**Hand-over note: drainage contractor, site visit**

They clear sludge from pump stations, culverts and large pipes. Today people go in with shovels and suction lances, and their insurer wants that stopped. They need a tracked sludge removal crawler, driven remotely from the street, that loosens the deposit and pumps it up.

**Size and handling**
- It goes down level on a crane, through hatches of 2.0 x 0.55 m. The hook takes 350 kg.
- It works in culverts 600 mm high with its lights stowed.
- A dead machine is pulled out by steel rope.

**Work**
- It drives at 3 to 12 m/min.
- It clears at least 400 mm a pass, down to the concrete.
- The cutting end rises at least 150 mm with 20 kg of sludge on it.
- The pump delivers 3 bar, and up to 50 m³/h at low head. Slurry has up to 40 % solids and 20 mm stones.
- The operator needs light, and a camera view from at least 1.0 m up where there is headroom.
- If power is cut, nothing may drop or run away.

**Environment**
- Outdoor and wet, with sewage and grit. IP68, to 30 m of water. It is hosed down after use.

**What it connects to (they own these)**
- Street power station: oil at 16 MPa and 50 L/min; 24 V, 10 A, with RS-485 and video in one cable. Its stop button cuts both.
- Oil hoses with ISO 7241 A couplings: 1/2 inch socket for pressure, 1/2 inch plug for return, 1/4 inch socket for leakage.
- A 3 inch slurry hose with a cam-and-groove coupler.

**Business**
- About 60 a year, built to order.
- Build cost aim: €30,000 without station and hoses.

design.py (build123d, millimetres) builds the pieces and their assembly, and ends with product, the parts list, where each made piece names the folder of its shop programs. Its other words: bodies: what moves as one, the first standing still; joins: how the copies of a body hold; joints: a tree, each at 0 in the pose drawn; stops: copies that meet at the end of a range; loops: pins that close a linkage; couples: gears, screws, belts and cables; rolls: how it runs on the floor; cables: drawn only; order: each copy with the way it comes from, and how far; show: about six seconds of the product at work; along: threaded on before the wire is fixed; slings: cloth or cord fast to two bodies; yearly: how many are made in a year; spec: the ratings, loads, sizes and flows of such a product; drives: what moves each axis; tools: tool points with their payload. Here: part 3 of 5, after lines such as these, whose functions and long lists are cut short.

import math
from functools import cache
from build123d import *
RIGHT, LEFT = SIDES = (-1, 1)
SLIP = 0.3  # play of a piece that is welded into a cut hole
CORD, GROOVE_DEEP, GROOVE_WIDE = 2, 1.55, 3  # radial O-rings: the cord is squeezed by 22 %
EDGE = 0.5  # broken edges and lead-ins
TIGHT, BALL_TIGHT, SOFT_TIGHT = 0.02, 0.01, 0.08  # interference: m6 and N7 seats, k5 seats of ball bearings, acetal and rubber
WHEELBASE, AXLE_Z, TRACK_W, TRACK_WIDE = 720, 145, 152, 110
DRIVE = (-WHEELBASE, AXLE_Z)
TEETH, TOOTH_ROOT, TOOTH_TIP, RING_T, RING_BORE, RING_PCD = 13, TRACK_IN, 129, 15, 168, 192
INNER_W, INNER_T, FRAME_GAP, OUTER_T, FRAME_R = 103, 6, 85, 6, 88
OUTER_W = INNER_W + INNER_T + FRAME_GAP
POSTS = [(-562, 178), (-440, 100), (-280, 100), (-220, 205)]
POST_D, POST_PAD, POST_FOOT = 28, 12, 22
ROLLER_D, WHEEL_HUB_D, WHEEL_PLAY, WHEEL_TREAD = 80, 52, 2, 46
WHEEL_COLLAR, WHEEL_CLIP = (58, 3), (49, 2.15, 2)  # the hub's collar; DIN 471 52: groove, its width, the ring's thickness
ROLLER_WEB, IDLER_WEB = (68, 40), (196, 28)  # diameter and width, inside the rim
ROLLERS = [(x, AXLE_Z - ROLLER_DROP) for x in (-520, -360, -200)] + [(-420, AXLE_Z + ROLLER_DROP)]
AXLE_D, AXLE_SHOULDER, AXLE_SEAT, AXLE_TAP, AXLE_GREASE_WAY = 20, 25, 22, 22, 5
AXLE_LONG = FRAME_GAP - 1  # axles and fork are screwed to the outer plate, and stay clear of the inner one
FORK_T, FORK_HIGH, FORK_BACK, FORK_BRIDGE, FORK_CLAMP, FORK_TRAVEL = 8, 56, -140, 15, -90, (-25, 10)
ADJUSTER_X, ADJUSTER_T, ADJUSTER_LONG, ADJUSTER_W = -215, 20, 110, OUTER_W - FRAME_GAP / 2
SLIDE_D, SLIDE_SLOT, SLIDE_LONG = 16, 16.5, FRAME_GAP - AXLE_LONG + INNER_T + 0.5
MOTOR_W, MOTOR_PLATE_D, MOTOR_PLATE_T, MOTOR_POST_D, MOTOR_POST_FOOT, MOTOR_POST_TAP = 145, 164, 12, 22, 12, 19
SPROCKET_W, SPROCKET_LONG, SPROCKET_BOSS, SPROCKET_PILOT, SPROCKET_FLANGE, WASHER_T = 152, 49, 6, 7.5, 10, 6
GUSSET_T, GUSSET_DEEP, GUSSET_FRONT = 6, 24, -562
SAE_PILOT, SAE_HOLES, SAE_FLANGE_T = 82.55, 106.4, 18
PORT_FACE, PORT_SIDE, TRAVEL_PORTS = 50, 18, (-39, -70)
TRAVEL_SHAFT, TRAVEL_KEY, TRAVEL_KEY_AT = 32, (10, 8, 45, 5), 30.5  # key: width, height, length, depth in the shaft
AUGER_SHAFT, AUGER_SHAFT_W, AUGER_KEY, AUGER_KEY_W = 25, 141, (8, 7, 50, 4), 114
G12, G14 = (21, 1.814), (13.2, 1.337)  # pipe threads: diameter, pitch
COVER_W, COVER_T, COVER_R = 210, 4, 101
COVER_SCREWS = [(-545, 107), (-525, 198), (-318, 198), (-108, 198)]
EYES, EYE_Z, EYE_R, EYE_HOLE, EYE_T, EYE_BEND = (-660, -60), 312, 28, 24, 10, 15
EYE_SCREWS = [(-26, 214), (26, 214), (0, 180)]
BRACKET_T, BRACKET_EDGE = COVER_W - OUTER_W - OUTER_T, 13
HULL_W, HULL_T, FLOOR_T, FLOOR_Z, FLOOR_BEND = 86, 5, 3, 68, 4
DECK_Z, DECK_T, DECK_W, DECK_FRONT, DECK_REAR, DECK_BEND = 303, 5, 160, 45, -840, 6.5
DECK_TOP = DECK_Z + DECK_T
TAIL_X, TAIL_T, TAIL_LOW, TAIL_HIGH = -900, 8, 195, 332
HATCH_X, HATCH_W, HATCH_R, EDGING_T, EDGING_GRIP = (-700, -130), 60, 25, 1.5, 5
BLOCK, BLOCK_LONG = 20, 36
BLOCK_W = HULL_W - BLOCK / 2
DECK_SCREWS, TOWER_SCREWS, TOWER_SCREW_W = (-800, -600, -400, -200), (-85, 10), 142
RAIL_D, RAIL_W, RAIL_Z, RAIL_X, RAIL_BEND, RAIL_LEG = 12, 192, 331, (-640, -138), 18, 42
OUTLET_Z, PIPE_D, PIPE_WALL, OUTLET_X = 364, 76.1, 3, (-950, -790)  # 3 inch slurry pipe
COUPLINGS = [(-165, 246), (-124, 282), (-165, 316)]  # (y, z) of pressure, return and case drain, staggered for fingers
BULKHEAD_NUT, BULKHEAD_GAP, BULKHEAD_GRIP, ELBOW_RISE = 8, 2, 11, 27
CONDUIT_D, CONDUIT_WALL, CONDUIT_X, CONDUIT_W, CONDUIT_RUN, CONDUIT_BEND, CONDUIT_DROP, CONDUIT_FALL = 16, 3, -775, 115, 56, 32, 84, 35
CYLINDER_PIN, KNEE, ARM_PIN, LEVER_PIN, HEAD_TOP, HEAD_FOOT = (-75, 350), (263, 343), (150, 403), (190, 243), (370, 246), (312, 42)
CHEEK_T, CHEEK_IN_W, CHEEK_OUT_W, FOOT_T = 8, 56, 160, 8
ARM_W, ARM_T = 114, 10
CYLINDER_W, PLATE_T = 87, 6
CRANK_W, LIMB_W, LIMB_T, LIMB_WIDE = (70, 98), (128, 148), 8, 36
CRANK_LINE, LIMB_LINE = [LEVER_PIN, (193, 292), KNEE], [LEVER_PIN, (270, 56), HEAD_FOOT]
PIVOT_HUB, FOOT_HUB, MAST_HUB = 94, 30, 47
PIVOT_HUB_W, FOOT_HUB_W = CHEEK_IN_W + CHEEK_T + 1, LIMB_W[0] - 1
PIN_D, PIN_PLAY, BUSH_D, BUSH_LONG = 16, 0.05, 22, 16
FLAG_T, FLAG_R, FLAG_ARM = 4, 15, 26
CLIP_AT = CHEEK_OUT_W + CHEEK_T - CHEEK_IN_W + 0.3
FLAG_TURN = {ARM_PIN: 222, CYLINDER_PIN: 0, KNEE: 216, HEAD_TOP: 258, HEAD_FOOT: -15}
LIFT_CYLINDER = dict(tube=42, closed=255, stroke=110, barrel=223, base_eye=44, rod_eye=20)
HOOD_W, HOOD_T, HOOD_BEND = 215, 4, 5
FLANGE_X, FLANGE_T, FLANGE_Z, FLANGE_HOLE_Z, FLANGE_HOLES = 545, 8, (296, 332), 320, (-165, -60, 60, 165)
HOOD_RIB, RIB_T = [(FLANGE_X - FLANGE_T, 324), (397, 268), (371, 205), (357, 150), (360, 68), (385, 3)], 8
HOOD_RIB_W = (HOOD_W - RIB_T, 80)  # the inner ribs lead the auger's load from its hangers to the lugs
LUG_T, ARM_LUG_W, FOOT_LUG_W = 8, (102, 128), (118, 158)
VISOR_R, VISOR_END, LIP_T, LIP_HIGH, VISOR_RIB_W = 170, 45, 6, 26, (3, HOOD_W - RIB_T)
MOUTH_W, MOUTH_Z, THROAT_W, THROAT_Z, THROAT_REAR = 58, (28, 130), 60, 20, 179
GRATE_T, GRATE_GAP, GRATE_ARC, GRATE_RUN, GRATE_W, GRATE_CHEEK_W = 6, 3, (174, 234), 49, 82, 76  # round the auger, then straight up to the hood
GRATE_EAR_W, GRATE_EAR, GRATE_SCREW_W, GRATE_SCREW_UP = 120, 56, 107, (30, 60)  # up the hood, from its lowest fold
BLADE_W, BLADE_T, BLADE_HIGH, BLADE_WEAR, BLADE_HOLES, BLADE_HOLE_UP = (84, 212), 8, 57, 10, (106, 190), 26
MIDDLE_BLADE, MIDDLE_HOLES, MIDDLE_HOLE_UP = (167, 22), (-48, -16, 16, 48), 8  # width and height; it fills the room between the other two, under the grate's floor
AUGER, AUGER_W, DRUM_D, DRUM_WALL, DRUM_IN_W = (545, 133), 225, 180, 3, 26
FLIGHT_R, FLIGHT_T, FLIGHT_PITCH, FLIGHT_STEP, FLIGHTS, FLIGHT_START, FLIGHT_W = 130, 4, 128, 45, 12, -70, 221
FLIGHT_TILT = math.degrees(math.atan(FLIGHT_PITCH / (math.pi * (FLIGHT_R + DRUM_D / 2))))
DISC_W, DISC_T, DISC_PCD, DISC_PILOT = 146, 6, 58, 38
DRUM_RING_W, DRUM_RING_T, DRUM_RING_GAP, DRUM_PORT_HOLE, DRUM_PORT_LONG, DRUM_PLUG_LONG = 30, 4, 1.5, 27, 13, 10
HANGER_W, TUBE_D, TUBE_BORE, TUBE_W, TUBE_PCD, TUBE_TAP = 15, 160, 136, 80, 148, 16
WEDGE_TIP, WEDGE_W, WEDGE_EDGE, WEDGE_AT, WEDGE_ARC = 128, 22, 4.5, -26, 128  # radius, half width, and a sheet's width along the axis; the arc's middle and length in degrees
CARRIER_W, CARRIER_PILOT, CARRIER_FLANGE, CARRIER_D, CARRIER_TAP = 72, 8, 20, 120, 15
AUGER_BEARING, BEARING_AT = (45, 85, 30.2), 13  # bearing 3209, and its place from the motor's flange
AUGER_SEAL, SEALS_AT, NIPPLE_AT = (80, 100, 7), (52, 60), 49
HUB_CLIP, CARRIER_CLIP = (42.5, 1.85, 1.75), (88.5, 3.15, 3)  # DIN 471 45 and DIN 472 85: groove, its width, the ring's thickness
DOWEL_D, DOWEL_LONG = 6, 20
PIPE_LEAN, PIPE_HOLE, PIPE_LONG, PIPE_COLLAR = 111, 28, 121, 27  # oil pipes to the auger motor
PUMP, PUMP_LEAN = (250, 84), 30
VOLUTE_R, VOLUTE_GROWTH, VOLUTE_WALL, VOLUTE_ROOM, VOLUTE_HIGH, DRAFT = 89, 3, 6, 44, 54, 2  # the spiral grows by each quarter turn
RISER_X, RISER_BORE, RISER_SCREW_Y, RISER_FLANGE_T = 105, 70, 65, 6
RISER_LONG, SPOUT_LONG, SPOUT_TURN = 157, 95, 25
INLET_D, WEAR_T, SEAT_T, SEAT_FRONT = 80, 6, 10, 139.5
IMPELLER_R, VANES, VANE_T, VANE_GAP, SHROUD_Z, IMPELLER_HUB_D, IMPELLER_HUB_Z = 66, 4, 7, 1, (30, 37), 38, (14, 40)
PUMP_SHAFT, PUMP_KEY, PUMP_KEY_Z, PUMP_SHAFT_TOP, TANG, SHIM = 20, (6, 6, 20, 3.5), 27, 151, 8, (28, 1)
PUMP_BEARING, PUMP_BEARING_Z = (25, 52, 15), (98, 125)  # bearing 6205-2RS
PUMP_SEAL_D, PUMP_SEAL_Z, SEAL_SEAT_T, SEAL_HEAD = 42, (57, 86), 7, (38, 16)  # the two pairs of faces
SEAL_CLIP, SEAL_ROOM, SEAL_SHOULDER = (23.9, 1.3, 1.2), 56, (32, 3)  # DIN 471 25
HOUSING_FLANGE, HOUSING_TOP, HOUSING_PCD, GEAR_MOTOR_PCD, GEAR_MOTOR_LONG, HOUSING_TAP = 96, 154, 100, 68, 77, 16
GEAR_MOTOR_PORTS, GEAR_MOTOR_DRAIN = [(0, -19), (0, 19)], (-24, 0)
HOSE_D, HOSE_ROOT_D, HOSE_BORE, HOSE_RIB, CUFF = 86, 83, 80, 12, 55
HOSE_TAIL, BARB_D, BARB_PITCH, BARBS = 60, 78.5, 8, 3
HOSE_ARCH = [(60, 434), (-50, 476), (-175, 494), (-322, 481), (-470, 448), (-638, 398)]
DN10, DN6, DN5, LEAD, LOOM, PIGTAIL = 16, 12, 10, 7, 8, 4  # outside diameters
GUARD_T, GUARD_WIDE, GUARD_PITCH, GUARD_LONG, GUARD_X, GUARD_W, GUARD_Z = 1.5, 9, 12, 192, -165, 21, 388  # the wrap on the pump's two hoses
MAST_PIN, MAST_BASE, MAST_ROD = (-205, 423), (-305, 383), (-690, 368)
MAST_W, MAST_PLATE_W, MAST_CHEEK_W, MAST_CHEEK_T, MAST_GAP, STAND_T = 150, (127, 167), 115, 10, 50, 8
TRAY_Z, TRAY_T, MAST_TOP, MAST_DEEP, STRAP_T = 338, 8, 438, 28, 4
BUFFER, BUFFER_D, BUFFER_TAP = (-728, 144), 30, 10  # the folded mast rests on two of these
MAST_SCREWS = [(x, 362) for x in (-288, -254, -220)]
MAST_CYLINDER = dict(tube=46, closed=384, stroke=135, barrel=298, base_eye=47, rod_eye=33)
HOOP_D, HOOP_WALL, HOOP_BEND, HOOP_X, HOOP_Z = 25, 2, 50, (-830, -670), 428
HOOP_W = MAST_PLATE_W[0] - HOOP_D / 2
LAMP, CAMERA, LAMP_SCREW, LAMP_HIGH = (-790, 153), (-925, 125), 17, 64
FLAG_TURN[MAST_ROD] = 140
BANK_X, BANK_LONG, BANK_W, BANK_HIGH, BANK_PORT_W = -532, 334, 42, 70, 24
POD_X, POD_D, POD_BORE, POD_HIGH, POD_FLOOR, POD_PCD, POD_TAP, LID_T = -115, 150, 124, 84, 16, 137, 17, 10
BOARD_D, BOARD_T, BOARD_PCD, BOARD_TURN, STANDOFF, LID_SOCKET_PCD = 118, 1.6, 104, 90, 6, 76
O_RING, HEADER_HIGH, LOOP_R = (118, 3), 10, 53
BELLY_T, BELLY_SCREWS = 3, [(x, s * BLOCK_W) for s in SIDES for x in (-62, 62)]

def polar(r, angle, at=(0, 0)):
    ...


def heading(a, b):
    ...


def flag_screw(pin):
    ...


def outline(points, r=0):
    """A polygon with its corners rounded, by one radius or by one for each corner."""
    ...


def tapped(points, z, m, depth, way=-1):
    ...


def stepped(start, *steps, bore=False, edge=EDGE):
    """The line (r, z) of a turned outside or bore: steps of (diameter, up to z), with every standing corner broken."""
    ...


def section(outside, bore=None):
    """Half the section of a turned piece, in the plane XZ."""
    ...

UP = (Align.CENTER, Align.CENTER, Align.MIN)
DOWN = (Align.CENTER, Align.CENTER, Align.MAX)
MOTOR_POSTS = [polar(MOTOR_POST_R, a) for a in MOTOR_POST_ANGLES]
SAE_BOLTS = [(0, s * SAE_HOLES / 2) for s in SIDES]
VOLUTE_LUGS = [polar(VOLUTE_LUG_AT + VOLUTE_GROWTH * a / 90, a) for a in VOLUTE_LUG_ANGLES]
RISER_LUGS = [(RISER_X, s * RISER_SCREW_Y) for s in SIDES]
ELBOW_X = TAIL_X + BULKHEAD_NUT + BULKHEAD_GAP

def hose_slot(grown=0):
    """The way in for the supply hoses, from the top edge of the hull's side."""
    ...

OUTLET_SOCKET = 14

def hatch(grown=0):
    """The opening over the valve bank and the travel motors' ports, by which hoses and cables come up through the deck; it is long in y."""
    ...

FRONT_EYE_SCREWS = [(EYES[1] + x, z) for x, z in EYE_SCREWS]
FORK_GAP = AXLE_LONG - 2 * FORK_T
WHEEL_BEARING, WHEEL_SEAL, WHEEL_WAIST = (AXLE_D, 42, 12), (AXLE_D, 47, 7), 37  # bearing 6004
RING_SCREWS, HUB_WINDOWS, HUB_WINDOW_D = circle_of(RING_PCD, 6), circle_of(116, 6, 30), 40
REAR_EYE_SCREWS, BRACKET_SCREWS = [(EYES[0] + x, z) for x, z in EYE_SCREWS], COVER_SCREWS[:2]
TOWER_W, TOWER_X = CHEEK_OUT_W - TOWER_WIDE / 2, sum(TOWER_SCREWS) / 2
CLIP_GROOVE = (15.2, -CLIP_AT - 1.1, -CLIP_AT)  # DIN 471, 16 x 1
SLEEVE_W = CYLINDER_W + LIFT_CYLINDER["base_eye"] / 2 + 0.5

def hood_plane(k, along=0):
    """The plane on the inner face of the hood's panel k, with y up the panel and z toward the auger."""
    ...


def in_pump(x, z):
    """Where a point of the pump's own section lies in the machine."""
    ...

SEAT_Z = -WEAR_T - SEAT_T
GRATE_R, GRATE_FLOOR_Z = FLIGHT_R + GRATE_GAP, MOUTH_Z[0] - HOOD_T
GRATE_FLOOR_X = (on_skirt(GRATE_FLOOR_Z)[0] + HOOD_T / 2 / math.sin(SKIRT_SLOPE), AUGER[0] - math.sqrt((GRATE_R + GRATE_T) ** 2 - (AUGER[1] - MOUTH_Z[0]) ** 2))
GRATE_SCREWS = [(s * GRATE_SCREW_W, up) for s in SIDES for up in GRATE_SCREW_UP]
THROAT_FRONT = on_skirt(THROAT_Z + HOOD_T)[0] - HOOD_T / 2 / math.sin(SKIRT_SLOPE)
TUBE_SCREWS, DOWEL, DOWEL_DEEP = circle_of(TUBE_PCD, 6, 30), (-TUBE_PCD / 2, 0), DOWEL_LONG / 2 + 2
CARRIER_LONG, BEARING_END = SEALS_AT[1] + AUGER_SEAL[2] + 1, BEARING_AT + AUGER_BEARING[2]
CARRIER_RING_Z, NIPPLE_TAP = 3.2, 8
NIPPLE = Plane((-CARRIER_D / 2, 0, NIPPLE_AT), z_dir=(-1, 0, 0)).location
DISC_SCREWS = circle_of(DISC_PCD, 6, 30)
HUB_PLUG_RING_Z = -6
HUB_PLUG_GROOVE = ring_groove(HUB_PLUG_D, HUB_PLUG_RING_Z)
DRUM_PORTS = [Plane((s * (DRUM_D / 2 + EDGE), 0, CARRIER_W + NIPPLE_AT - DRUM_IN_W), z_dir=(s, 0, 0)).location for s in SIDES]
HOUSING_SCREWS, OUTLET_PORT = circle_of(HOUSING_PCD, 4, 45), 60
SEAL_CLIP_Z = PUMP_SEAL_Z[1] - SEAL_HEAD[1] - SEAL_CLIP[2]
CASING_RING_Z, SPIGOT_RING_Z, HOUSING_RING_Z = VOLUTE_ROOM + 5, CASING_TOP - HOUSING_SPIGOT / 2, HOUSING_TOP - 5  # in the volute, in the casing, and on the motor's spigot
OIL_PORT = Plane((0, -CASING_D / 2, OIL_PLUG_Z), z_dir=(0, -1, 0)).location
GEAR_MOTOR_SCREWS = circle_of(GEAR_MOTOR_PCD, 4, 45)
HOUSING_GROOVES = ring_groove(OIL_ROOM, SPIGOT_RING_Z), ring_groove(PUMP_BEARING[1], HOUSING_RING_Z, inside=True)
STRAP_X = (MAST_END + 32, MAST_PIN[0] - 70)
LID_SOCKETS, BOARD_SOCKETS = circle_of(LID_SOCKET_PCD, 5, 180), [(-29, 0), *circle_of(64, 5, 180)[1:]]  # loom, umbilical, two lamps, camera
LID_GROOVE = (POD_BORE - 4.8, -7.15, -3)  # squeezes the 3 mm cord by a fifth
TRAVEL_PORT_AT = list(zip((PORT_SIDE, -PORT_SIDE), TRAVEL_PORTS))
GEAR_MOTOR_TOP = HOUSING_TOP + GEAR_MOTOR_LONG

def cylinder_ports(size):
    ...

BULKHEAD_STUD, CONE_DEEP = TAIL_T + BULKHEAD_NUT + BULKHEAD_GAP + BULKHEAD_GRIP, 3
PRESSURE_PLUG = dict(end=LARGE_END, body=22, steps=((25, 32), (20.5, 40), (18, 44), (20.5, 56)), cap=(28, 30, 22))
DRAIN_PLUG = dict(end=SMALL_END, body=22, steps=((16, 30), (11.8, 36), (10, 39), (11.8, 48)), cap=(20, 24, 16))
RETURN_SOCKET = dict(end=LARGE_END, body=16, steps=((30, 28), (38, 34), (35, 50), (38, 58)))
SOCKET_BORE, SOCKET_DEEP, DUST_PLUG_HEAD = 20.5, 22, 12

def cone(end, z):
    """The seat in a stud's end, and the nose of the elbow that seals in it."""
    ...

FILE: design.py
def coupling(size):
    with BuildPart() as part:
        Cylinder(size["end"]["thread"] / 2, BULKHEAD_STUD, align=DOWN)
        add(cone(size["end"], -BULKHEAD_STUD), mode=Mode.SUBTRACT)
        with BuildSketch():
            RegularPolygon(size["end"]["flats"] / 2, 6, major_radius=False, rotation=30)
        extrude(amount=size["body"])
        revolve(section(stepped(size["body"], *size["steps"])), Axis.Z)
        if size is RETURN_SOCKET:
            with Locations((0, 0, size["steps"][-1][1])):
                Hole(SOCKET_BORE / 2, SOCKET_DEEP)
    return part.part


def make_quick_coupling():
    return coupling(PRESSURE_PLUG)


def make_return_coupling():
    return coupling(RETURN_SOCKET)


def make_drain_coupling():
    return coupling(DRAIN_PLUG)


def make_bulkhead_nut(end):
    with BuildPart() as nut:
        with BuildSketch():
            RegularPolygon(end["flats"] / 2, 6, major_radius=False)
            Circle(end["thread"] / 2, mode=Mode.SUBTRACT)
        extrude(amount=BULKHEAD_NUT)
    return nut.part


def make_bulkhead_elbow(end):
    """Its swivel nut is tightened with the elbow pointing at its hose."""
    r = end["ferrule"] / 2
    with BuildPart() as elbow:
        with BuildSketch():
            RegularPolygon(end["flats"] / 2, 6, major_radius=False)
        extrude(amount=BULKHEAD_GRIP + 5)
        Cylinder(r * 0.85, ELBOW_RISE + r * 0.9, align=UP)
        with Locations(Location((0, 0, ELBOW_RISE), (0, 90, 0))):
            Cylinder(r * 0.7, end["long"] / 2, align=UP)
        with Locations(Location((end["long"], 0, ELBOW_RISE), (0, 90, 0))):
            Cylinder(r, end["long"] * 0.55, align=DOWN)
        Cylinder(end["thread"] / 2, BULKHEAD_GRIP + 1, align=UP, mode=Mode.SUBTRACT)
        with Locations((0, 0, BULKHEAD_GRIP)):
            Cylinder(end["thread"] / 2 - 2, 1, align=UP)
        add(Rot(180, 0, 0) * cone(end, -BULKHEAD_GRIP))
    return elbow.part


ADAPTOR_HEX = 8
SWIVEL_AT = ADAPTOR_HEX + BULKHEAD_GAP


def make_port_adaptor(end):
    """Stays in its port, where it seals to ISO 1179-2; a hose's swivel nut goes on its 60 degree cone."""
    top = SWIVEL_AT + BULKHEAD_GRIP
    with BuildPart() as adaptor:
        revolve(section(stepped(-11, (end["thread"], top))), Axis.Z)
        with BuildSketch():
            RegularPolygon(end["flats"] / 2, 6, major_radius=False)
        extrude(amount=ADAPTOR_HEX)
        add(Rot(180, 0, 0) * cone(end, -top), mode=Mode.SUBTRACT)
    return adaptor.part


def make_swivel_end(end):
    """Its nut turns and the hose does not, so it is joined last."""
    r = end["ferrule"] / 2
    with BuildPart() as swivel:
        with BuildSketch():
            RegularPolygon(end["flats"] / 2, 6, major_radius=False)
        extrude(amount=BULKHEAD_GRIP + 4)
        Cylinder(r * 0.7, end["long"] / 2, align=UP)
        with Locations((0, 0, end["long"])):
            Cylinder(r, end["long"] * 0.52, align=DOWN)
        Cylinder(end["thread"] / 2, BULKHEAD_GRIP + 1, align=UP, mode=Mode.SUBTRACT)
        with Locations((0, 0, BULKHEAD_GRIP)):
            Cylinder(end["thread"] / 2 - 2, 1, align=UP)
        add(Rot(180, 0, 0) * cone(end, -BULKHEAD_GRIP))
    return swivel.part


def pull_ring(z):
    return Location((0, 0, z + 17), (0, 90, 0)) * Solid.make_torus(19, 2.5)


def make_dust_cap(size):
    (d, long, deep), bore = size["cap"], size["steps"][-1][0] - SOFT_TIGHT
    with BuildPart() as cap:
        revolve(section(stepped(0, (d, long), edge=2), [(bore / 2, 0), (bore / 2, deep)]), Axis.Z)
        add(pull_ring(long))
    return cap.part


def make_dust_plug():
    with BuildPart() as plug:
        revolve(section(stepped(2 - SOCKET_DEEP, (SOCKET_BORE + SOFT_TIGHT, 0), (28, DUST_PLUG_HEAD), edge=1.5)), Axis.Z)
        add(pull_ring(DUST_PLUG_HEAD))
    return plug.part


PLUG_GRIP = 12


def make_umbilical_plug():
    with BuildPart() as plug:  # a wet-mate connector with its moulded boot and capped tail
        revolve(section([(11.5, 0), (14, 10), (18, 26), (18, 66), (13, 78), (6, 84)], [(CONDUIT_D / 2, 0), (CONDUIT_D / 2, PLUG_GRIP + 2)]), Axis.Z)
        with Locations(Location((0, 0, 76), (0, 10, 0))):
            Cylinder(5, 100, align=UP)
            with Locations((0, 0, 92)):
                Cylinder(7, 18, align=UP)
    return plug.part


SPOUT_HEADING = 90 + PUMP_LEAN + SPOUT_TURN
SPOUT_TIP = polar(SPOUT_LONG, SPOUT_HEADING, in_pump(RISER_X, VOLUTE_HIGH + RISER_LONG))


def make_slurry_hose():
    """The ribbed length between the two cuffs, drawn in the plane XY."""
    start, end = SPOUT_TIP, (OUTLET_X[1], OUTLET_Z)
    arch = Spline(start, *HOSE_ARCH, end, tangents=(polar(1, SPOUT_HEADING), (-1, 0)))
    ribs = round(arch.length / HOSE_RIB)

    def ring(at, way, d):
        return Wire.make_circle(d / 2, Plane(at, x_dir=(0, 0, 1), z_dir=way))

    def skin(sizes, count):
        return [ring(arch @ (k / count), arch % (k / count), sizes[k % len(sizes)]) for k in range(count + 1)]

    bore = [ring(arch @ 0 - arch % 0, arch % 0, HOSE_BORE), *skin([HOSE_BORE], ribs)[1:-1], ring(arch @ 1 + arch % 1, arch % 1, HOSE_BORE)]
    with BuildPart() as hose:
        add(Solid.make_loft(skin([HOSE_ROOT_D, HOSE_D, HOSE_D, HOSE_ROOT_D], 4 * ribs), ruled=True))
        add(Solid.make_loft(bore, ruled=True), mode=Mode.SUBTRACT)
    return hose.part


def make_hose_tail():
    """The clamp sits behind the barbs."""
    barbs = [p for k in range(1, BARBS + 1) for p in ((BARB_D / 2, k * BARB_PITCH), (PIPE_D / 2, k * BARB_PITCH))]
    with BuildPart() as tail:
        revolve(section([(PIPE_D / 2 - 1, 0), *barbs, (PIPE_D / 2, CUFF), (HOSE_ROOT_D / 2, CUFF), (HOSE_ROOT_D / 2, HOSE_TAIL - 2), (PIPE_D / 2, HOSE_TAIL)],
                        [(RISER_BORE / 2, 0), (RISER_BORE / 2, HOSE_TAIL)]), Axis.Z)
    return tail.part


def make_hose_cuff():
    return ring(PIPE_D - SOFT_TIGHT, HOSE_ROOT_D, CUFF)


def make_hose_clamp():
    with BuildPart() as clamp:
        Cylinder(HOSE_ROOT_D / 2 + 1.2, 20)
        with Locations(Location((HOSE_ROOT_D / 2 + 5, 0, 0), (90, 0, 0))):
            Cylinder(6, 36)
        Hole(HOSE_ROOT_D / 2)
    return clamp.part


def make_hose_guard():
    """A strip that is wound round a hose against chafing."""
    with BuildPart() as guard:
        with BuildLine() as path:
            Helix(GUARD_PITCH, GUARD_LONG, DN10 / 2)
        with BuildSketch(Plane.XZ):
            with Locations(((DN10 + GUARD_T) / 2, 0)):
                Rectangle(GUARD_T, GUARD_WIDE)
        sweep(path=path.line, is_frenet=True)
    return guard.part


def make_conduit_bush():
    """Slit, so that it opens round the lead."""
    r = CONDUIT_D / 2 - CONDUIT_WALL + SOFT_TIGHT / 2
    with BuildPart() as bush:
        revolve(section([(r - EDGE, -9), (r, -8), (r, 0), (7.5, 0), (7.5, 2), (6.5, 3)], [(LEAD / 2, -9), (LEAD / 2, 2), (LEAD / 2 + 1, 3)]), Axis.Z)
        Box(EDGE, CONDUIT_D, 2 * CONDUIT_D, align=(Align.CENTER, Align.MAX, Align.CENTER), mode=Mode.SUBTRACT)
    return bush.part


def make_weld_stud():
    with BuildPart() as stud:
        revolve(section([(5, 0), (4.5, 1), (4, 1), (4, 20 - EDGE), (4 - EDGE, 20)]), Axis.Z)  # with the bead of its weld
    return stud.part


def make_mast_buffer():
    with BuildPart() as buffer:
        Cylinder(BUFFER_D / 2, TRAY_Z - DECK_TOP, align=DOWN)
        Cylinder(8 / 2, BUFFER_TAP, align=DOWN, mode=Mode.SUBTRACT)
    return buffer.part


def make_hoop_plug():
    with BuildPart() as plug:
        revolve(section(stepped(-12, (HOOP_D - 2 * HOOP_WALL + SOFT_TIGHT, 0), (HOOP_D, 4), edge=1), [(8, -12), (8, 0)]), Axis.Z)
    return plug.part


def edging(opening, thick):
    """A channel that grips a plate's edge, so that no hose chafes there."""
    with BuildPart() as channel:
        with BuildSketch():
            add(opening(EDGING_GRIP))
            add(opening(-EDGING_T), mode=Mode.SUBTRACT)
        extrude(amount=thick / 2 + EDGING_T, both=True)
        with BuildSketch():
            add(opening(2 * EDGING_GRIP))
            add(opening(), mode=Mode.SUBTRACT)
        extrude(amount=thick / 2, both=True, mode=Mode.SUBTRACT)
    return channel.part


def make_hatch_edging():
    return edging(hatch, DECK_T)


def make_slot_edging():
    with BuildPart() as channel:
        add(edging(hose_slot, HULL_T))
        split(bisect_by=Plane.XZ.offset(1 - DECK_Z))
    return channel.part


LAMP_TAPS = [(0, s * LAMP_SCREW) for s in SIDES]
LEAD_OUT = (44, 0, 28)  # where the potted lead leaves a lamp or the camera


def lead_boss():
    return Solid.make_cylinder(6, 24, Plane(LEAD_OUT, z_dir=(-1, 0, 0)))


def make_lamp():
    with BuildPart() as lamp:
        revolve(section(stepped(0, (64, 42), (56, 50), (66, LAMP_HIGH), edge=1.5), [(25, LAMP_HIGH - 7), (25, LAMP_HIGH)]), Axis.Z)
        add(lead_boss())
        add(tapped(LAMP_TAPS, 0, 6, 10, 1), mode=Mode.SUBTRACT)
    return lamp.part


def make_lamp_window():
    with BuildPart() as window:
        Cylinder(25, 6, align=UP)
    return window.part


CAMERA_RIM = 76


def make_camera():
    with BuildPart() as camera:
        revolve(section([(29, 0), (29, 8), (26, 10), (26, 40), (34, 50), (56, 64), (62, 70), (62, CAMERA_RIM)]), Axis.Z)
        add(lead_boss())
        add(tapped(LAMP_TAPS, 0, 6, 10, 1), mode=Mode.SUBTRACT)
    return camera.part


def make_camera_dome():
    with BuildPart() as dome:
        with BuildSketch(Plane.XZ):
            Ellipse(60, 30)
            Rectangle(60, 30, align=(Align.MIN, Align.MIN), mode=Mode.INTERSECT)
        revolve(axis=Axis.Z)
    return dome.part


# Standard parts
def ring(bore, outside, wide):
    with BuildPart() as part:
        Cylinder(outside / 2, wide, align=UP)
        Hole(bore / 2)
    return part.part


def make_bearing_inner(size):
    return ring(size[0], size[0] + 0.32 * (size[1] - size[0]), size[2])


def make_bearing_outer(size):
    return ring(size[0] + 0.32 * (size[1] - size[0]) + 0.1, size[1], size[2])


def make_lip_seal(size):
    """A seal for pressure, with the sizes of DIN 3760 AS. Its back lies at z = 0; its sprung lip faces the sludge, which presses it shut."""
    r, outer, w = size[0] / 2, size[1] / 2, size[2]
    with BuildPart() as seal:
        with BuildSketch(Plane.XZ):
            add(outline([(outer - 0.6, 0), (outer, 0.1 * w), (outer, w), (outer - 2, w), (outer - 2, 0.28 * w), (r + 0.36 * w, 0.28 * w), (r + 0.36 * w, 0.9 * w), (r + 0.2 * w, 0.95 * w),
                         (r, 0.72 * w), (r + 0.2 * w, 0.28 * w), (r, 0.1 * w), (r, 0)]))
        revolve(axis=Axis.Z)
    return seal.part


def make_seal_head():
    (d, long), bellows = SEAL_HEAD, (PUMP_BEARING[0] - SOFT_TIGHT) / 2
    with BuildPart() as head:  # its back, its spring and bellows, and the turning face at z = 0
        revolve(section(stepped(-long, (d, 2 - long), (d - 4, -5), (d, 0)), [(bellows, -long), (bellows, 0)]), Axis.Z)
    return head.part


def make_seal_seat():
    return ring(PUMP_BEARING[0] + 2, PUMP_SEAL_D, SEAL_SEAT_T)


def make_impeller_shim():
    return ring(PUMP_SHAFT, *SHIM)


def make_dowel():
    with BuildPart() as dowel:
        revolve(section(stepped(0, (DOWEL_D + BALL_TIGHT, DOWEL_LONG))), Axis.Z)
    return dowel.part


def make_grease_nipple():
    with BuildPart() as nipple:
        revolve(section([(3, -5.5), (3, 3), (2.2, 4), (2.2, 6), (3.25, 7.5), (3.25, 8.5), (2, 10.5)]), Axis.Z)
        with BuildSketch():
            RegularPolygon(7 / 2, 6, major_radius=False)
        extrude(amount=3)
    return nipple.part


def screw_plug(d, long, key):
    """To DIN 906."""
    with BuildPart() as plug:
        revolve(section(stepped(-long, (d, 0))), Axis.Z)
        with BuildSketch():
            RegularPolygon(key / 2, 6, major_radius=False)
        extrude(amount=-long / 2, mode=Mode.SUBTRACT)
    return plug.part


def make_oil_plug():
    return screw_plug(10, 8, 5)


def make_drum_plug():
    return screw_plug(G12[0], DRUM_PLUG_LONG, 10)

def make_drum_port():
    with BuildPart() as port:
        revolve(section(stepped(-DRUM_PORT_LONG, (DRUM_PORT_HOLE - SLIP, 0)), stepped(-DRUM_PORT_LONG, (G12[0], 0), bore=True)), Axis.Z)
    return port.part


def make_bush():
    return ring(PIN_D, BUSH_D + 2 * TIGHT, BUSH_LONG)


def make_key(size):
    with BuildPart() as key:
        with BuildSketch():
            SlotOverall(size[2], size[0])
        extrude(amount=size[1])
    return key.part


def make_circlip():
    with BuildPart() as clip:
        with BuildSketch():
            with Locations((0, 0.4)):
                Circle(9.6)
            with Locations((0, -9)):
                RectangleRounded(10, 4.6, 1.5)
            Circle(CLIP_GROOVE[0] / 2, mode=Mode.SUBTRACT)
            with Locations((0, -10)):
                Rectangle(3, 8, mode=Mode.SUBTRACT)
        extrude(amount=1)
    return clip.part


def make_shaft_circlip(size, back, lug):
    """To DIN 471; back and lug are its radial widths."""
    r = size[0] / 2
    with BuildPart() as clip:
        with BuildSketch():
            with Locations((0, back / 4)):
                Circle(r + 0.75 * back)
            with Locations((0, -r - 0.4 * lug)):
                RectangleRounded(2.4 * lug, 1.2 * lug, 0.4 * lug)
            Circle(r, mode=Mode.SUBTRACT)
            with Locations((0, -r)):
                Rectangle(0.8 * lug, 3 * lug, mode=Mode.SUBTRACT)
        extrude(amount=size[2])
    return clip.part


def make_hub_circlip():
    return make_shaft_circlip(HUB_CLIP, 4.7, 6.7)


def make_wheel_circlip():
    return make_shaft_circlip(WHEEL_CLIP, 5.2, 7)


def make_seal_circlip():
    return make_shaft_circlip(SEAL_CLIP, 3, 4.4)


def make_carrier_circlip():
    r = CARRIER_CLIP[0] / 2
    with BuildPart() as clip:
        with BuildSketch():
            Circle(r)
            with Locations((0, -1.7)):
                Circle(r - 5.3, mode=Mode.SUBTRACT)
            with Locations((0, 5.5 - r)):
                RectangleRounded(22, 7, 2.5)
            with Locations((0, 4 - r)):
                Rectangle(10, 14, mode=Mode.SUBTRACT)
        extrude(amount=CARRIER_CLIP[2])
    return clip.part


# Bore and cord as sold, and the bore as fitted
O_RINGS = {"Lid O-ring": (*O_RING, LID_GROOVE[0]), "Carrier O-ring": (82, CORD, 82), "Hub plug O-ring": (30, CORD, HUB_PLUG_GROOVE[0]), "Housing O-ring": (52, CORD, 52),
           "Casing O-ring": (72, CORD, HOUSING_GROOVES[0][0])}


def make_o_ring(name):
    _, cord, bore = O_RINGS[name]
    with BuildPart() as o_ring:
        Torus((bore + cord) / 2, cord / 2)
    return o_ring.part


# Wet-mate connectors in the pod's lid: a lead is changed, and the pod comes out, with the pod shut
SOCKET_STUD, SOCKET_HEX, SOCKET_TOP, POD_PLUG_AT, POD_PLUG_LONG = 18, 8, 26, 10, 48


def make_pod_socket():
    with BuildPart() as socket:
        revolve(section(stepped(-SOCKET_STUD, (16, SOCKET_TOP))), Axis.Z)
        with BuildSketch():
            RegularPolygon(22 / 2, 6, major_radius=False)
        extrude(amount=SOCKET_HEX)
    return socket.part


def make_pod_plug():
    with BuildPart() as plug:  # a locking sleeve and a moulded boot
        revolve(section([(11, 0), (11, 22), (8, 24), (8, 36), (5, POD_PLUG_LONG)], [(8, 0), (8, SOCKET_TOP - POD_PLUG_AT + 1)]), Axis.Z)
    return plug.part


def make_standoff():
    with BuildPart() as standoff:
        with BuildSketch():
            RegularPolygon(5.5 / 2, 6, major_radius=False)
            Circle(3 / 2, mode=Mode.SUBTRACT)
        extrude(amount=STANDOFF)
        Cylinder(2.4, 1, align=UP)
        Cylinder(3 / 2, 6, align=DOWN)
    return standoff.part


FLATS = {8: 13, 10: 16, 12: 18, 16: 24}


def hexagon(m, high):
    with BuildPart() as part:
        with BuildSketch():
            RegularPolygon(FLATS[m] / 2, 6, major_radius=False)
        extrude(amount=high)
        r = FLATS[m] / 2
        revolve(section([(r * 1.2, 0), (r * 1.2, high - r * 0.15), (r * 0.95, high)]), Axis.Z, mode=Mode.INTERSECT)
    return part.part


@cache
def make_fastener(name):
    """A standard screw, nut or washer by its name; a screw's shank points to -z."""
    kind, size = name.split()
    m, long = (*map(int, size[1:].split("x")), 0)[:2]
    with BuildPart() as part:
        if kind == "ISO4762":
            head = {3: 5.5, 6: 10, 8: 13, 10: 16}[m] / 2
            revolve(section([(head, 0), (head, 0.9 * m), (head - 0.08 * m, m)]), Axis.Z)
        elif kind == "ISO7380":
            revolve(section([(0.875 * m, 0), (0.875 * m, 0.08 * m), (0.79 * m, 0.22 * m), (0.6 * m, 0.41 * m), (0.36 * m, 0.55 * m)]), Axis.Z)
        elif kind == "ISO10642":
            revolve(section([(m / 2, -0.62 * m), (1.12 * m, 0)]), Axis.Z)
        elif kind == "ISO4017":
            add(hexagon(m, {8: 5.3, 10: 6.4, 12: 7.5, 16: 10}[m]))
        elif kind == "ISO7089":
            add(ring(m + 0.4, 2 * m, 0.2 * m))
        else:
            high = {8: 6.8, 10: 8.4, 12: 10.8, 16: 14.8}[m]
            add(hexagon(m, high))
            if kind == "ISO7040":
                Cylinder(FLATS[m] * 0.45, high + 0.3 * m, align=UP)
            Hole(m / 2)
        if long:
            revolve(section([(m / 2 - 0.1 * m, -long), (m / 2, 0.1 * m - long), (m / 2, 0)]), Axis.Z)
        if kind in ("ISO4762", "ISO7380", "ISO10642"):
            with BuildSketch(Plane.XY.offset(part.part.bounding_box().max.Z)):
                RegularPolygon((0.4 if kind == "ISO4762" else 0.31) * m, 6, major_radius=False)
            extrude(amount=-0.4 * m, mode=Mode.SUBTRACT)
    return part.part


# Where the copies stand. Pieces on both sides are listed right side first.
def point(at, y=0):
    return [at[0], y, at[1]]


def frame(origin, x, z):
    return Plane(tuple(origin), x_dir=tuple(x), z_dir=tuple(z)).location


def upright(side, w, thick):
    """For a plate drawn in (x, z), with its inner face at w."""
    return Pos(0, -w if side == RIGHT else w + thick, 0) * Rot(90, 0, 0)


def outward(side, at, w, turn=0):
    """z points away from the centre plane; turn is measured from forward to up."""
    return Pos(at[0], side * w, at[1]) * Rot(-90 * side, 0, 0) * Rot(0, 0, -side * turn)


def inward(side, at, w):
    return outward(side, at, w) * FLIP


def both(places):
    return [p for side in SIDES for p in places(side)]


def spots(base, points, z=0):
    return [base * Pos(x, y, z) for x, y in points]


def key_on(base, shaft, key, z):
    return base * frame((shaft / 2 - key[3], 0, z), (0, 0, 1), (1, 0, 0))


def ram(side, w, base, end):
    return Pos(base[0], side * w, base[1]) * Rot(0, -heading(base, end), 0)


def eye_bushes(side, at, w, wide):
    """A wide eye has a bush at each end, a narrow one a single bush in its middle."""
    starts = (-wide / 2, wide / 2 - BUSH_LONG) if wide > 2 * BUSH_LONG else (-BUSH_LONG / 2,)
    return [outward(side, at, w + start) for start in starts]


def ram_ports(place, size):
    return [place * Pos(x, 0, size["tube"] / 2 + 10) for x in cylinder_ports(size)]


X, Y, Z, BACK, BELOW = (1, 0, 0), (0, 1, 0), (0, 0, 1), (-1, 0, 0), (0, 0, -1)
FLIP, SECTION, HERE = Rot(180, 0, 0), Rot(90, 0, 0), Location()
IDLER = (0, AXLE_Z)
FORK_W = OUTER_W - AXLE_LONG
AUGER_AT, TUBE_AT = outward(RIGHT, AUGER, 0), outward(RIGHT, AUGER, 0, PIPE_LEAN)
PUMP_AT = Pos(PUMP[0], 0, PUMP[1]) * Rot(0, -PUMP_LEAN, 0)
POD_AT = Pos(POD_X, 0, FLOOR_Z - FLOOR_T)
BOARD_AT, LID_AT = POD_AT * Rot(0, 0, BOARD_TURN), POD_AT * Pos(0, 0, POD_HIGH + LID_T)
POD_LEADS = {"Loom": (16, LID_SOCKETS[:1]), "Umbilical": (8, LID_SOCKETS[1:2]), "Lamp": (2, LID_SOCKETS[2:4]), "Camera": (6, LID_SOCKETS[4:])}  # poles and places
PRESSURE_AT, RETURN_AT, DRAIN_AT = [frame((TAIL_X - TAIL_T, y, z), Y, BACK) for y, z in COUPLINGS]
BANK_TOP = Pos(0, 0, FLOOR_Z + BANK_HIGH)
FALL = polar(1, 180 + CONDUIT_FALL)
CONDUIT_AT = Plane((CONDUIT_X, -CONDUIT_W, DECK_TOP + CONDUIT_D / 2), x_dir=(0, -1, 0), z_dir=(FALL[1] * -1, 0, FALL[0])).location
BLADE_AT = SECTION * hood_plane(0).location
SPOUT_AT = frame(point(SPOUT_TIP), point(polar(1, SPOUT_HEADING - 90)), point(polar(-1, SPOUT_HEADING)))
CUFFS = [SPOUT_AT, frame((OUTLET_X[1], 0, OUTLET_Z), Y, BACK)]
CARRIERS = [TUBE_AT * turn * Pos(0, 0, CARRIER_W) for turn in (HERE, FLIP)]
HUBS = [outward(s, AUGER, CARRIER_W) for s in SIDES]
DRUMS = [outward(s, AUGER, DRUM_IN_W, PIPE_LEAN) for s in SIDES]
OIL_PIPES = [TUBE_AT * frame((PORT_FACE, y, 0), (0, -1, 0), X) for y in (PORT_SIDE, -PORT_SIDE)]
MOTORS = {s: outward(s, DRIVE, MOTOR_W) for s in SIDES}
LIFT_RAMS = {s: ram(s, CYLINDER_W, CYLINDER_PIN, KNEE) for s in SIDES}
MAST_RAMS = {s: ram(s, MAST_W, MAST_BASE, MAST_ROD) for s in SIDES}
AXLE_ENDS = both(lambda s: [outward(s, at, TRACK_W) * turn * Pos(0, 0, (FORK_GAP if at == IDLER else AXLE_LONG) / 2) for at in (IDLER, *ROLLERS) for turn in (FLIP, HERE)])
FLAGS = {"Long pin": [(CYLINDER_PIN, CHEEK_OUT_W + CHEEK_T), (ARM_PIN, CHEEK_OUT_W + CHEEK_T)],
         "Short pin": [(KNEE, CRANK_W[1] + PLATE_T), (HEAD_TOP, ARM_LUG_W[1] + LUG_T)],
         "Medium pin": [(HEAD_FOOT, FOOT_LUG_W[1] + LUG_T), (MAST_ROD, MAST_PLATE_W[1] + PLATE_T)]}
FLAG_SPOTS = [spot for pair in FLAGS.values() for spot in pair]
MOUNTS = [(LAMP[0], -LAMP[1]), LAMP, (CAMERA[0], -CAMERA[1])]
MAST_STUDS = (MAST_PIN, MAST_BASE)
TIE_W = MAST_CHEEK_W + MAST_CHEEK_T + MAST_GAP

PLACES = {
    "Hull side": both(lambda s: [upright(s, HULL_W, HULL_T)]),
    "Hull floor": [SECTION],
    "Deck block": both(lambda s: [Pos(x, s * BLOCK_W, DECK_Z) for x in DECK_SCREWS + TOWER_SCREWS] + [Pos(POD_X + x, y, FLOOR_Z + BLOCK) for x, y in BELLY_SCREWS if y * s > 0]),
    "Tail plate": [frame((TAIL_X - TAIL_T, 0, 0), Y, X)],
    "Tow lug": [Pos(TAIL_X - TAIL_T, 5, TAIL_LOW + 45) * SECTION],
    "Outlet pipe": [frame((OUTLET_X[0], 0, OUTLET_Z), Y, X)],
    "Outlet adaptor": [frame((OUTLET_X[0] + OUTLET_SOCKET, 0, OUTLET_Z), Y, BACK)],
    "Deck": [frame((0, 0, 0), Y, X)],
    "Hatch edging": [Pos(sum(HATCH_X) / 2, 0, DECK_Z + DECK_T / 2) * Rot(0, 0, 90)],
    "Deck screw": both(lambda s: [Pos(x, s * BLOCK_W, DECK_TOP) for x in DECK_SCREWS]),
    "Side rail": [Pos(sum(RAIL_X) / 2, s * RAIL_W, RAIL_Z) * Rot(0, 0, 90 - 90 * s) for s in SIDES],
    "Conduit": [CONDUIT_AT],
    "Conduit bush": [CONDUIT_AT * frame((0, 0, 0), Y, BACK)],
    "Umbilical plug": [CONDUIT_AT * frame((CONDUIT_RUN + CONDUIT_BEND, CONDUIT_BEND + CONDUIT_DROP - PLUG_GRIP, 0), Z, Y)],
    "Slot edging": [Pos(0, -HULL_W - HULL_T / 2, 0) * SECTION],
    "Quick coupling": [PRESSURE_AT],
    "Return coupling": [RETURN_AT],
    "Drain coupling": [DRAIN_AT],
    **{name: [at * Pos(0, 0, size["steps"][-1][1] - size["cap"][2]) * Rot(0, 0, 60)] for name, at, size in (("Dust cap", PRESSURE_AT, PRESSURE_PLUG), ("Drain dust cap", DRAIN_AT, DRAIN_PLUG))},
    "Dust plug": [RETURN_AT * Pos(0, 0, RETURN_SOCKET["steps"][-1][1]) * Rot(0, 0, 60)],
    **{name: [frame((TAIL_X, y, z), Y, X) for y, z in places] for name, places in (("Bulkhead nut", COUPLINGS[:2]), ("Drain nut", COUPLINGS[2:]))},
    **{name: [frame((ELBOW_X, y, z), Y, X) for y, z in places] for name, places in (("Bulkhead elbow", COUPLINGS[:2]), ("Drain elbow", COUPLINGS[2:]))},

    "Inner frame plate": both(lambda s: [upright(s, INNER_W, INNER_T)]),
    "Outer frame plate": both(lambda s: [upright(s, OUTER_W, OUTER_T)]),
    "Frame post": both(lambda s: [outward(s, at, INNER_W - POST_PAD) for at in POSTS]),
    "Frame bolt": both(lambda s: [outward(s, at, OUTER_W + OUTER_T) for at in POSTS]),
    "Frame nut": both(lambda s: [inward(s, at, HULL_W) for at in POSTS]),
    "Motor post": both(lambda s: spots(outward(s, DRIVE, INNER_W), MOTOR_POSTS)),
    "Frame gusset": both(lambda s: [Pos(0, 0, AXLE_Z - s * (z + GUSSET_T / 2)) * Rot(90 - 90 * s, 0, 0) for _, z in MOTOR_POSTS[::3]]),
    "Eye spacer": both(lambda s: [outward(s, at, OUTER_W) for at in FRONT_EYE_SCREWS]),
    "Cover spacer": both(lambda s: [inward(s, at, OUTER_W + OUTER_T) if at in BRACKET_SCREWS else outward(s, at, OUTER_W) for at in COVER_SCREWS]),
    "Adjuster block": [frame((ADJUSTER_X, s * ADJUSTER_W, AXLE_Z), Y, X) for s in SIDES],
    "Adjuster screw": [frame((FORK_BACK + 2 - ADJUSTER_LONG, s * ADJUSTER_W, AXLE_Z), Y, BACK) for s in SIDES],
    "Adjuster nut": [frame((ADJUSTER_X, s * ADJUSTER_W, AXLE_Z), Y, BACK) for s in SIDES],
    "Fork leg": both(lambda s: [Pos(0, 0, AXLE_Z) * upright(s, w, FORK_T) for w in (FORK_W, OUTER_W - FORK_T)]),
    "Fork bridge": [frame((FORK_BACK + 2, s * TRACK_W, AXLE_Z), Y, X) for s in SIDES],
    "Fork clamp washer": [outward(s, (FORK_CLAMP, AXLE_Z), OUTER_W + OUTER_T) for s in SIDES],
    "Fork clamp screw": [outward(s, (FORK_CLAMP, AXLE_Z), OUTER_W + OUTER_T + 1.6) for s in SIDES],
    "Slide sleeve": both(lambda s: [inward(s, at, FORK_W) for at in (IDLER, *ROLLERS)]),
    "Idler": [outward(s, IDLER, TRACK_W) for s in SIDES],
    "Idler axle": [outward(s, IDLER, TRACK_W) for s in SIDES],
    "Track roller": both(lambda s: [outward(s, at, TRACK_W) for at in ROLLERS]),
    "Roller axle": both(lambda s: [outward(s, at, TRACK_W) for at in ROLLERS]),
    "Wheel circlip": both(lambda s: [outward(s, at, TRACK_W + (IDLER_WEB if at == IDLER else ROLLER_WEB)[1] / 2) for at in (IDLER, *ROLLERS)]),
    "Wheel bearing inner ring": [p * Pos(0, 0, -AXLE_SEAT) for p in AXLE_ENDS],
    "Wheel seal": [p * Pos(0, 0, -WHEEL_PLAY - EDGE - WHEEL_SEAL[2]) for p in AXLE_ENDS],
    "Axle screw": both(lambda s: [p for at in (IDLER, *ROLLERS) for p in (inward(s, at, FORK_W - SLIDE_LONG), outward(s, at, OUTER_W + OUTER_T))]),
    "Travel motor": list(MOTORS.values()),
    "Travel key": [key_on(p, TRAVEL_SHAFT, TRAVEL_KEY, TRAVEL_KEY_AT) for p in MOTORS.values()],
    "Motor bolt": both(lambda s: [p * FLIP for p in spots(MOTORS[s], SAE_BOLTS, -SAE_FLANGE_T)]),
    "Motor plate screw": both(lambda s: spots(MOTORS[s], MOTOR_POSTS, MOTOR_PLATE_T)),
    "Motor elbow": both(lambda s: [MOTORS[s] * frame((PORT_FACE, y, z), BELOW, X) for y, z in TRAVEL_PORT_AT]),
    "Sprocket hub": [outward(s, DRIVE, SPROCKET_W) for s in SIDES],
    "Sprocket ring": [outward(s, DRIVE, TRACK_W - RING_T / 2) for s in SIDES],
    "Sprocket screw": both(lambda s: spots(inward(s, DRIVE, TRACK_W - RING_T / 2), RING_SCREWS)),
    "End washer": [outward(s, DRIVE, SPROCKET_W + SPROCKET_LONG) for s in SIDES],
    "End screw": [outward(s, DRIVE, SPROCKET_W + SPROCKET_LONG + WASHER_T) for s in SIDES],
    "Rubber track": [Pos(0, s * TRACK_W, AXLE_Z) * SECTION for s in SIDES],
    "Track cover": both(lambda s: [upright(s, COVER_W, COVER_T)]),
    **{name: both(lambda s: [outward(s, at, COVER_W + COVER_T) for at in places]) for name, places in (("Bracket screw", BRACKET_SCREWS), ("Cover screw", COVER_SCREWS[2:]))},
    "Lifting eye": both(lambda s: [frame((x, s * (COVER_W + COVER_T), 0), (0, s, 0), (s, 0, 0)) for x in EYES]),
    "Eye screw": both(lambda s: [outward(s, (eye + x, z), COVER_W + COVER_T + EYE_T) for eye in EYES for x, z in EYE_SCREWS]),
    "Eye bracket": both(lambda s: [upright(s, COVER_W - BRACKET_T, BRACKET_T)]),

    "Tower foot": [Pos(TOWER_X, s * TOWER_W, DECK_TOP) * Rot(0, 0, 90 - 90 * s) for s in SIDES],
    "Tower screw": both(lambda s: [Pos(x, s * BLOCK_W, DECK_TOP + FOOT_T) for x in TOWER_SCREWS]),
    **{name: both(lambda s: [Pos(x, s * TOWER_SCREW_W, DECK_TOP + z) for x in TOWER_SCREWS]) for name, z in (("Tower stud", 0), ("Tower washer", FOOT_T), ("Tower nut", FOOT_T + 1.6))},
    "Inner cheek": both(lambda s: [upright(s, CHEEK_IN_W, CHEEK_T)]),
    "Outer cheek": both(lambda s: [upright(s, CHEEK_OUT_W, CHEEK_T)]),
    "Cheek rib": both(lambda s: [upright(s, CHEEK_OUT_W + CHEEK_T, CHEEK_T)]),
    "Lever hub": [outward(s, LEVER_PIN, PIVOT_HUB_W) for s in SIDES],
    "Pivot hub": [outward(s, ARM_PIN, PIVOT_HUB_W) for s in SIDES],
    "Foot hub": [outward(s, HEAD_FOOT, FOOT_HUB_W) for s in SIDES],
    "Crank plate": both(lambda s: [upright(s, w, PLATE_T) for w in CRANK_W]),
    "Lever limb": both(lambda s: [upright(s, w, LIMB_T) for w in LIMB_W]),
    "Limb rib": [outward(s, LEVER_PIN, LIMB_W[1] + LIMB_T, heading(*LIMB_LINE[:2])) for s in SIDES],
    "Lift arm": both(lambda s: [upright(s, ARM_W, ARM_T)]),
    "Lever bush": both(lambda s: [outward(s, LEVER_PIN, PIVOT_HUB_W), inward(s, LEVER_PIN, PIVOT_HUB_W + PIVOT_HUB), outward(s, HEAD_FOOT, FOOT_HUB_W + (FOOT_HUB - BUSH_LONG) / 2)]),
    "Arm bush": both(lambda s: [outward(s, ARM_PIN, PIVOT_HUB_W), inward(s, ARM_PIN, PIVOT_HUB_W + PIVOT_HUB), outward(s, HEAD_TOP, ARM_W + (ARM_T - BUSH_LONG) / 2)]),
    "Lever pin": [outward(s, LEVER_PIN, CHEEK_OUT_W + CHEEK_T) for s in SIDES],
    "Lever pin circlip": [inward(s, LEVER_PIN, CHEEK_OUT_W + CHEEK_T - CLIP_AT) for s in SIDES],
    **{name: both(lambda s: [outward(s, at, w + FLAG_T) for at, w in pins]) for name, pins in FLAGS.items()},
    "Pin flag": both(lambda s: [outward(s, at, w, FLAG_TURN[at]) for at, w in FLAG_SPOTS]),
    "Flag screw": both(lambda s: [outward(s, flag_screw(at), w + FLAG_T) for at, w in FLAG_SPOTS]),
    "Pin sleeve": [outward(s, CYLINDER_PIN, SLEEVE_W) for s in SIDES],
    "Lift cylinder": list(LIFT_RAMS.values()),
    "Lift cylinder rod": [p * Pos(math.dist(CYLINDER_PIN, KNEE) - LIFT_CYLINDER["closed"], 0, 0) for p in LIFT_RAMS.values()],
    "Lift eye bush": both(lambda s: eye_bushes(s, CYLINDER_PIN, CYLINDER_W, LIFT_CYLINDER["base_eye"]) + eye_bushes(s, KNEE, CYLINDER_W, LIFT_CYLINDER["rod_eye"])),
    "Lift port adaptor": [ram_ports(p, LIFT_CYLINDER)[0] for p in LIFT_RAMS.values()],
    "Lift hose elbow": [ram_ports(LIFT_RAMS[s], LIFT_CYLINDER)[1] * Rot(0, 0, 180 + 10 * s) for s in SIDES],

    "Hood shell": [SECTION],
    "Hood rib": both(lambda s: [upright(s, w, RIB_T) for w in HOOD_RIB_W]),
    "Arm lug": both(lambda s: [upright(s, w, LUG_T) for w in ARM_LUG_W]),
    "Foot lug": both(lambda s: [upright(s, w, LUG_T) for w in FOOT_LUG_W]),
    "Hood flange": [frame((x, 0, 0), Y, X) for x in (FLANGE_X - FLANGE_T, FLANGE_X)],
    "Visor": [AUGER_AT],
    "Visor rib": both(lambda s: [Pos(AUGER[0], 0, AUGER[1]) * upright(s, w, RIB_T) for w in VISOR_RIB_W]),
    "Visor lip": [outward(RIGHT, AUGER, 0, VISOR_END) * frame((VISOR_R - 2 + LIP_HIGH / 2, 0, 0), X, (0, -1, 0))],
    "Visor bolt": [frame((FLANGE_X + FLANGE_T, y, FLANGE_HOLE_Z), Y, X) for y in FLANGE_HOLES],
    "Visor nut": [frame((FLANGE_X - FLANGE_T, y, FLANGE_HOLE_Z), Y, BACK) for y in FLANGE_HOLES],
    "Scraper blade": [BLADE_AT * Pos(s * sum(BLADE_W) / 2, 0, 0) for s in SIDES],
    "Blade screw": [BLADE_AT * Pos(s * w, BLADE_HOLE_UP, BLADE_T) for s in SIDES for w in BLADE_HOLES],
    "Blade nut": [BLADE_AT * Pos(s * w, BLADE_HOLE_UP, -HOOD_T) * FLIP for s in SIDES for w in BLADE_HOLES],
    "Middle blade": [BLADE_AT],
    "Middle blade screw": [BLADE_AT * Pos(w, MIDDLE_HOLE_UP, -HOOD_T) * FLIP for w in MIDDLE_HOLES],
    "Mouth grate": [SECTION],
    "Grate cheek": both(lambda s: [upright(s, GRATE_CHEEK_W, HOOD_T)]),
    "Grate floor": [Pos(sum(GRATE_FLOOR_X) / 2, 0, GRATE_FLOOR_Z)],
    "Grate ear": [SECTION * hood_plane(1, sum(GRATE_SCREW_UP) / 2).location * Rot(0, 0, 90 - 90 * s) for s in SIDES],
    "Grate screw": spots(SECTION * hood_plane(1).location, GRATE_SCREWS, HOOD_T),
    "Grate nut": [p * FLIP for p in spots(SECTION * hood_plane(1).location, GRATE_SCREWS, -HOOD_T)],
    "Auger hanger": both(lambda s: [upright(s, HANGER_W, RIB_T)]),
    "Wedge side": [outward(s, AUGER, 0, WEDGE_AT) for s in SIDES],
    "Throat side": both(lambda s: [upright(s, THROAT_W, PLATE_T)]),
    "Throat floor": [Pos((THROAT_FRONT + THROAT_REAR) / 2, 0, THROAT_Z)],
    "Pump seat": [PUMP_AT * Pos(0, 0, SEAT_Z)],

    "Auger tube": [TUBE_AT],
    "Auger motor": [TUBE_AT],
    "Auger motor shaft": [AUGER_AT],
    "Auger motor bolt": [p * FLIP for p in spots(CARRIERS[0], SAE_BOLTS, -SAE_FLANGE_T)],
    "Auger oil pipe": OIL_PIPES,
    "Auger hose end": [p * Pos(0, 0, PIPE_LONG + 1) for p in OIL_PIPES],
    "Auger key": [key_on(outward(s, AUGER, 0), AUGER_SHAFT, AUGER_KEY, AUGER_KEY_W) for s in SIDES],
    "Bearing carrier": CARRIERS,
    "Carrier screw": [p for carrier in CARRIERS for p in spots(carrier, TUBE_SCREWS, CARRIER_FLANGE)],
    "Carrier dowel": [carrier * Pos(*DOWEL, CARRIER_PILOT - DOWEL_LONG / 2) for carrier in CARRIERS],
    "Carrier circlip": [carrier * Pos(0, 0, BEARING_END) for carrier in CARRIERS],
    "Grease nipple": [carrier * NIPPLE for carrier in CARRIERS],
    "Auger hub": HUBS,
    "Auger bearing inner ring": [p * Pos(0, 0, BEARING_AT) for p in HUBS],
    "Hub circlip": [p * Pos(0, 0, BEARING_AT - HUB_CLIP[2]) * Rot(0, 0, -90) for p in HUBS],
    "Auger seal": [p * Pos(0, 0, z) for p in HUBS for z in SEALS_AT],
    "Carrier O-ring": [carrier * Pos(0, 0, CARRIER_RING_Z) for carrier in CARRIERS],
    "Hub plug": [outward(s, AUGER, DISC_W + DISC_T) for s in SIDES],
    "Hub plug O-ring": [outward(s, AUGER, DISC_W + DISC_T + HUB_PLUG_RING_Z) for s in SIDES],
    "Housing O-ring": [PUMP_AT * Pos(0, 0, HOUSING_RING_Z)],
    "Casing O-ring": [PUMP_AT * Pos(0, 0, z) for z in (CASING_RING_Z, SPIGOT_RING_Z)],
    "Hub washer": [PUMP_AT * Pos(0, 0, IMPELLER_HUB_Z[0]) * FLIP],
    "Auger hub screw": [outward(s, AUGER, DISC_W + DISC_T + WASHER_T) for s in SIDES],
    "Auger drum": DRUMS,
    "Drum ring": [outward(s, AUGER, DRUM_RING_W) for s in SIDES],
    **{name: [drum * port * Pos(0, 0, z) for drum in DRUMS for port in DRUM_PORTS] for name, z in (("Drum port", 0), ("Drum plug", -EDGE))},
    "Drum disc": [outward(s, AUGER, DISC_W) for s in SIDES],
    "Disc screw": both(lambda s: spots(outward(s, AUGER, DISC_W + DISC_T), DISC_SCREWS)),
    "Flight segment": both(lambda s: [outward(s, AUGER, FLIGHT_W - FLIGHT_PITCH * (k + 0.5) * FLIGHT_STEP / 360, FLIGHT_START + (k + 0.5) * FLIGHT_STEP)
                                      * Rot(s * FLIGHT_TILT, 0, 0) * Pos(0, 0, -FLIGHT_T / 2) for k in range(FLIGHTS)]),

    "Wear plate": [PUMP_AT * Pos(0, 0, -WEAR_T)],
    "Pump volute": [PUMP_AT],
    "Volute screw": spots(PUMP_AT, VOLUTE_LUGS, VOLUTE_HIGH),
    "Housing screw": spots(PUMP_AT, HOUSING_SCREWS, HOUSING_FLANGE),
    "Pump bearing inner ring": [PUMP_AT * Pos(0, 0, z) for z in PUMP_BEARING_Z],
    "Mechanical seal seat": [PUMP_AT * Pos(0, 0, z) for z in PUMP_SEAL_Z],
    "Seal circlip": [PUMP_AT * Pos(0, 0, SEAL_CLIP_Z)],
    "Oil plug": [PUMP_AT * OIL_PORT * Pos(0, 0, -EDGE)],
    "Impeller shim": [PUMP_AT * Pos(0, 0, IMPELLER_HUB_Z[1])],
    "Impeller key": [key_on(PUMP_AT, PUMP_SHAFT, PUMP_KEY, PUMP_KEY_Z)],
    "Impeller screw": [PUMP_AT * Pos(0, 0, IMPELLER_HUB_Z[0] - WASHER_T) * FLIP],
    "Pump motor screw": spots(PUMP_AT, GEAR_MOTOR_SCREWS, GEAR_MOTOR_TOP),
    "Pump port adaptor": spots(PUMP_AT, GEAR_MOTOR_PORTS, GEAR_MOTOR_TOP),
    "Drain port adaptor": spots(PUMP_AT, [GEAR_MOTOR_DRAIN], GEAR_MOTOR_TOP),
    "Riser flange": [PUMP_AT * Pos(RISER_X, 0, VOLUTE_HIGH)],
    "Riser spout": [SPOUT_AT * Pos(0, 0, HOSE_TAIL)],
    "Riser screw": spots(PUMP_AT, RISER_LUGS, VOLUTE_HIGH + RISER_FLANGE_T),
    "Slurry hose": [SECTION],
    "Hose tail": CUFFS,
    "Hose cuff": CUFFS,

    "Hose clamp": [p * Pos(0, 0, BARBS * BARB_PITCH + 13) for p in CUFFS],

    "Mast stand": both(lambda s: [upright(s, MAST_CHEEK_W - STAND_T, STAND_T)]),
    "Mast cheek": both(lambda s: [upright(s, MAST_CHEEK_W, MAST_CHEEK_T)]),
    "Mast cheek screw": both(lambda s: [outward(s, at, MAST_CHEEK_W + MAST_CHEEK_T) for at in MAST_SCREWS]),
    "Mast stud": both(lambda s: [outward(s, at, MAST_CHEEK_W) for at in MAST_STUDS]),
    "Tie plate": both(lambda s: [upright(s, TIE_W, PLATE_T)]),
    "Stud washer": both(lambda s: [outward(s, at, TIE_W + PLATE_T) for at in MAST_STUDS]),
    "Stud screw": both(lambda s: [outward(s, at, TIE_W + PLATE_T + 1.6) for at in MAST_STUDS]),
    "Mast plate": both(lambda s: [upright(s, w, PLATE_T) for w in MAST_PLATE_W]),
    "Mast strap": [Pos(sum(STRAP_X) / 2, s * MAST_W, MAST_TOP - STRAP_T - 1) for s in SIDES],
    "Mast hub": [outward(s, MAST_PIN, MAST_W - MAST_HUB / 2) for s in SIDES],
    "Mast bush": both(lambda s: [outward(s, MAST_PIN, MAST_W - MAST_HUB / 2), inward(s, MAST_PIN, MAST_W + MAST_HUB / 2)]),
    "Mast hoop": [Pos(HOOP_X[0], 0, HOOP_Z)],
    "Hoop plug": [frame((HOOP_X[1], s * HOOP_W, HOOP_Z), Y, X) for s in SIDES],
    "Camera tray": [Pos(0, 0, TRAY_Z)],
    "Lamp": spots(HERE, MOUNTS[:2], TRAY_Z + TRAY_T),
    "Lamp window": spots(HERE, MOUNTS[:2], TRAY_Z + TRAY_T + LAMP_HIGH - 7),
    "Camera": spots(HERE, MOUNTS[2:], TRAY_Z + TRAY_T),
    "Camera dome": spots(HERE, MOUNTS[2:], TRAY_Z + TRAY_T + CAMERA_RIM),
    "Tray screw": [p * FLIP for x, y in MOUNTS for p in spots(Pos(x, y, TRAY_Z), LAMP_TAPS)],
    "Mast buffer": [Pos(BUFFER[0], s * BUFFER[1], TRAY_Z) for s in SIDES],
    "Buffer screw": [Pos(BUFFER[0], s * BUFFER[1], TRAY_Z + TRAY_T) for s in SIDES],
    "Mast cylinder": list(MAST_RAMS.values()),
    "Mast cylinder rod": [p * Pos(math.dist(MAST_BASE, MAST_ROD) - MAST_CYLINDER["closed"], 0, 0) for p in MAST_RAMS.values()],
    "Mast eye bush": both(lambda s: eye_bushes(s, MAST_BASE, MAST_W, MAST_CYLINDER["base_eye"]) + eye_bushes(s, MAST_ROD, MAST_W, MAST_CYLINDER["rod_eye"])),
    "Mast hose elbow": both(lambda s: ram_ports(MAST_RAMS[s], MAST_CYLINDER)),
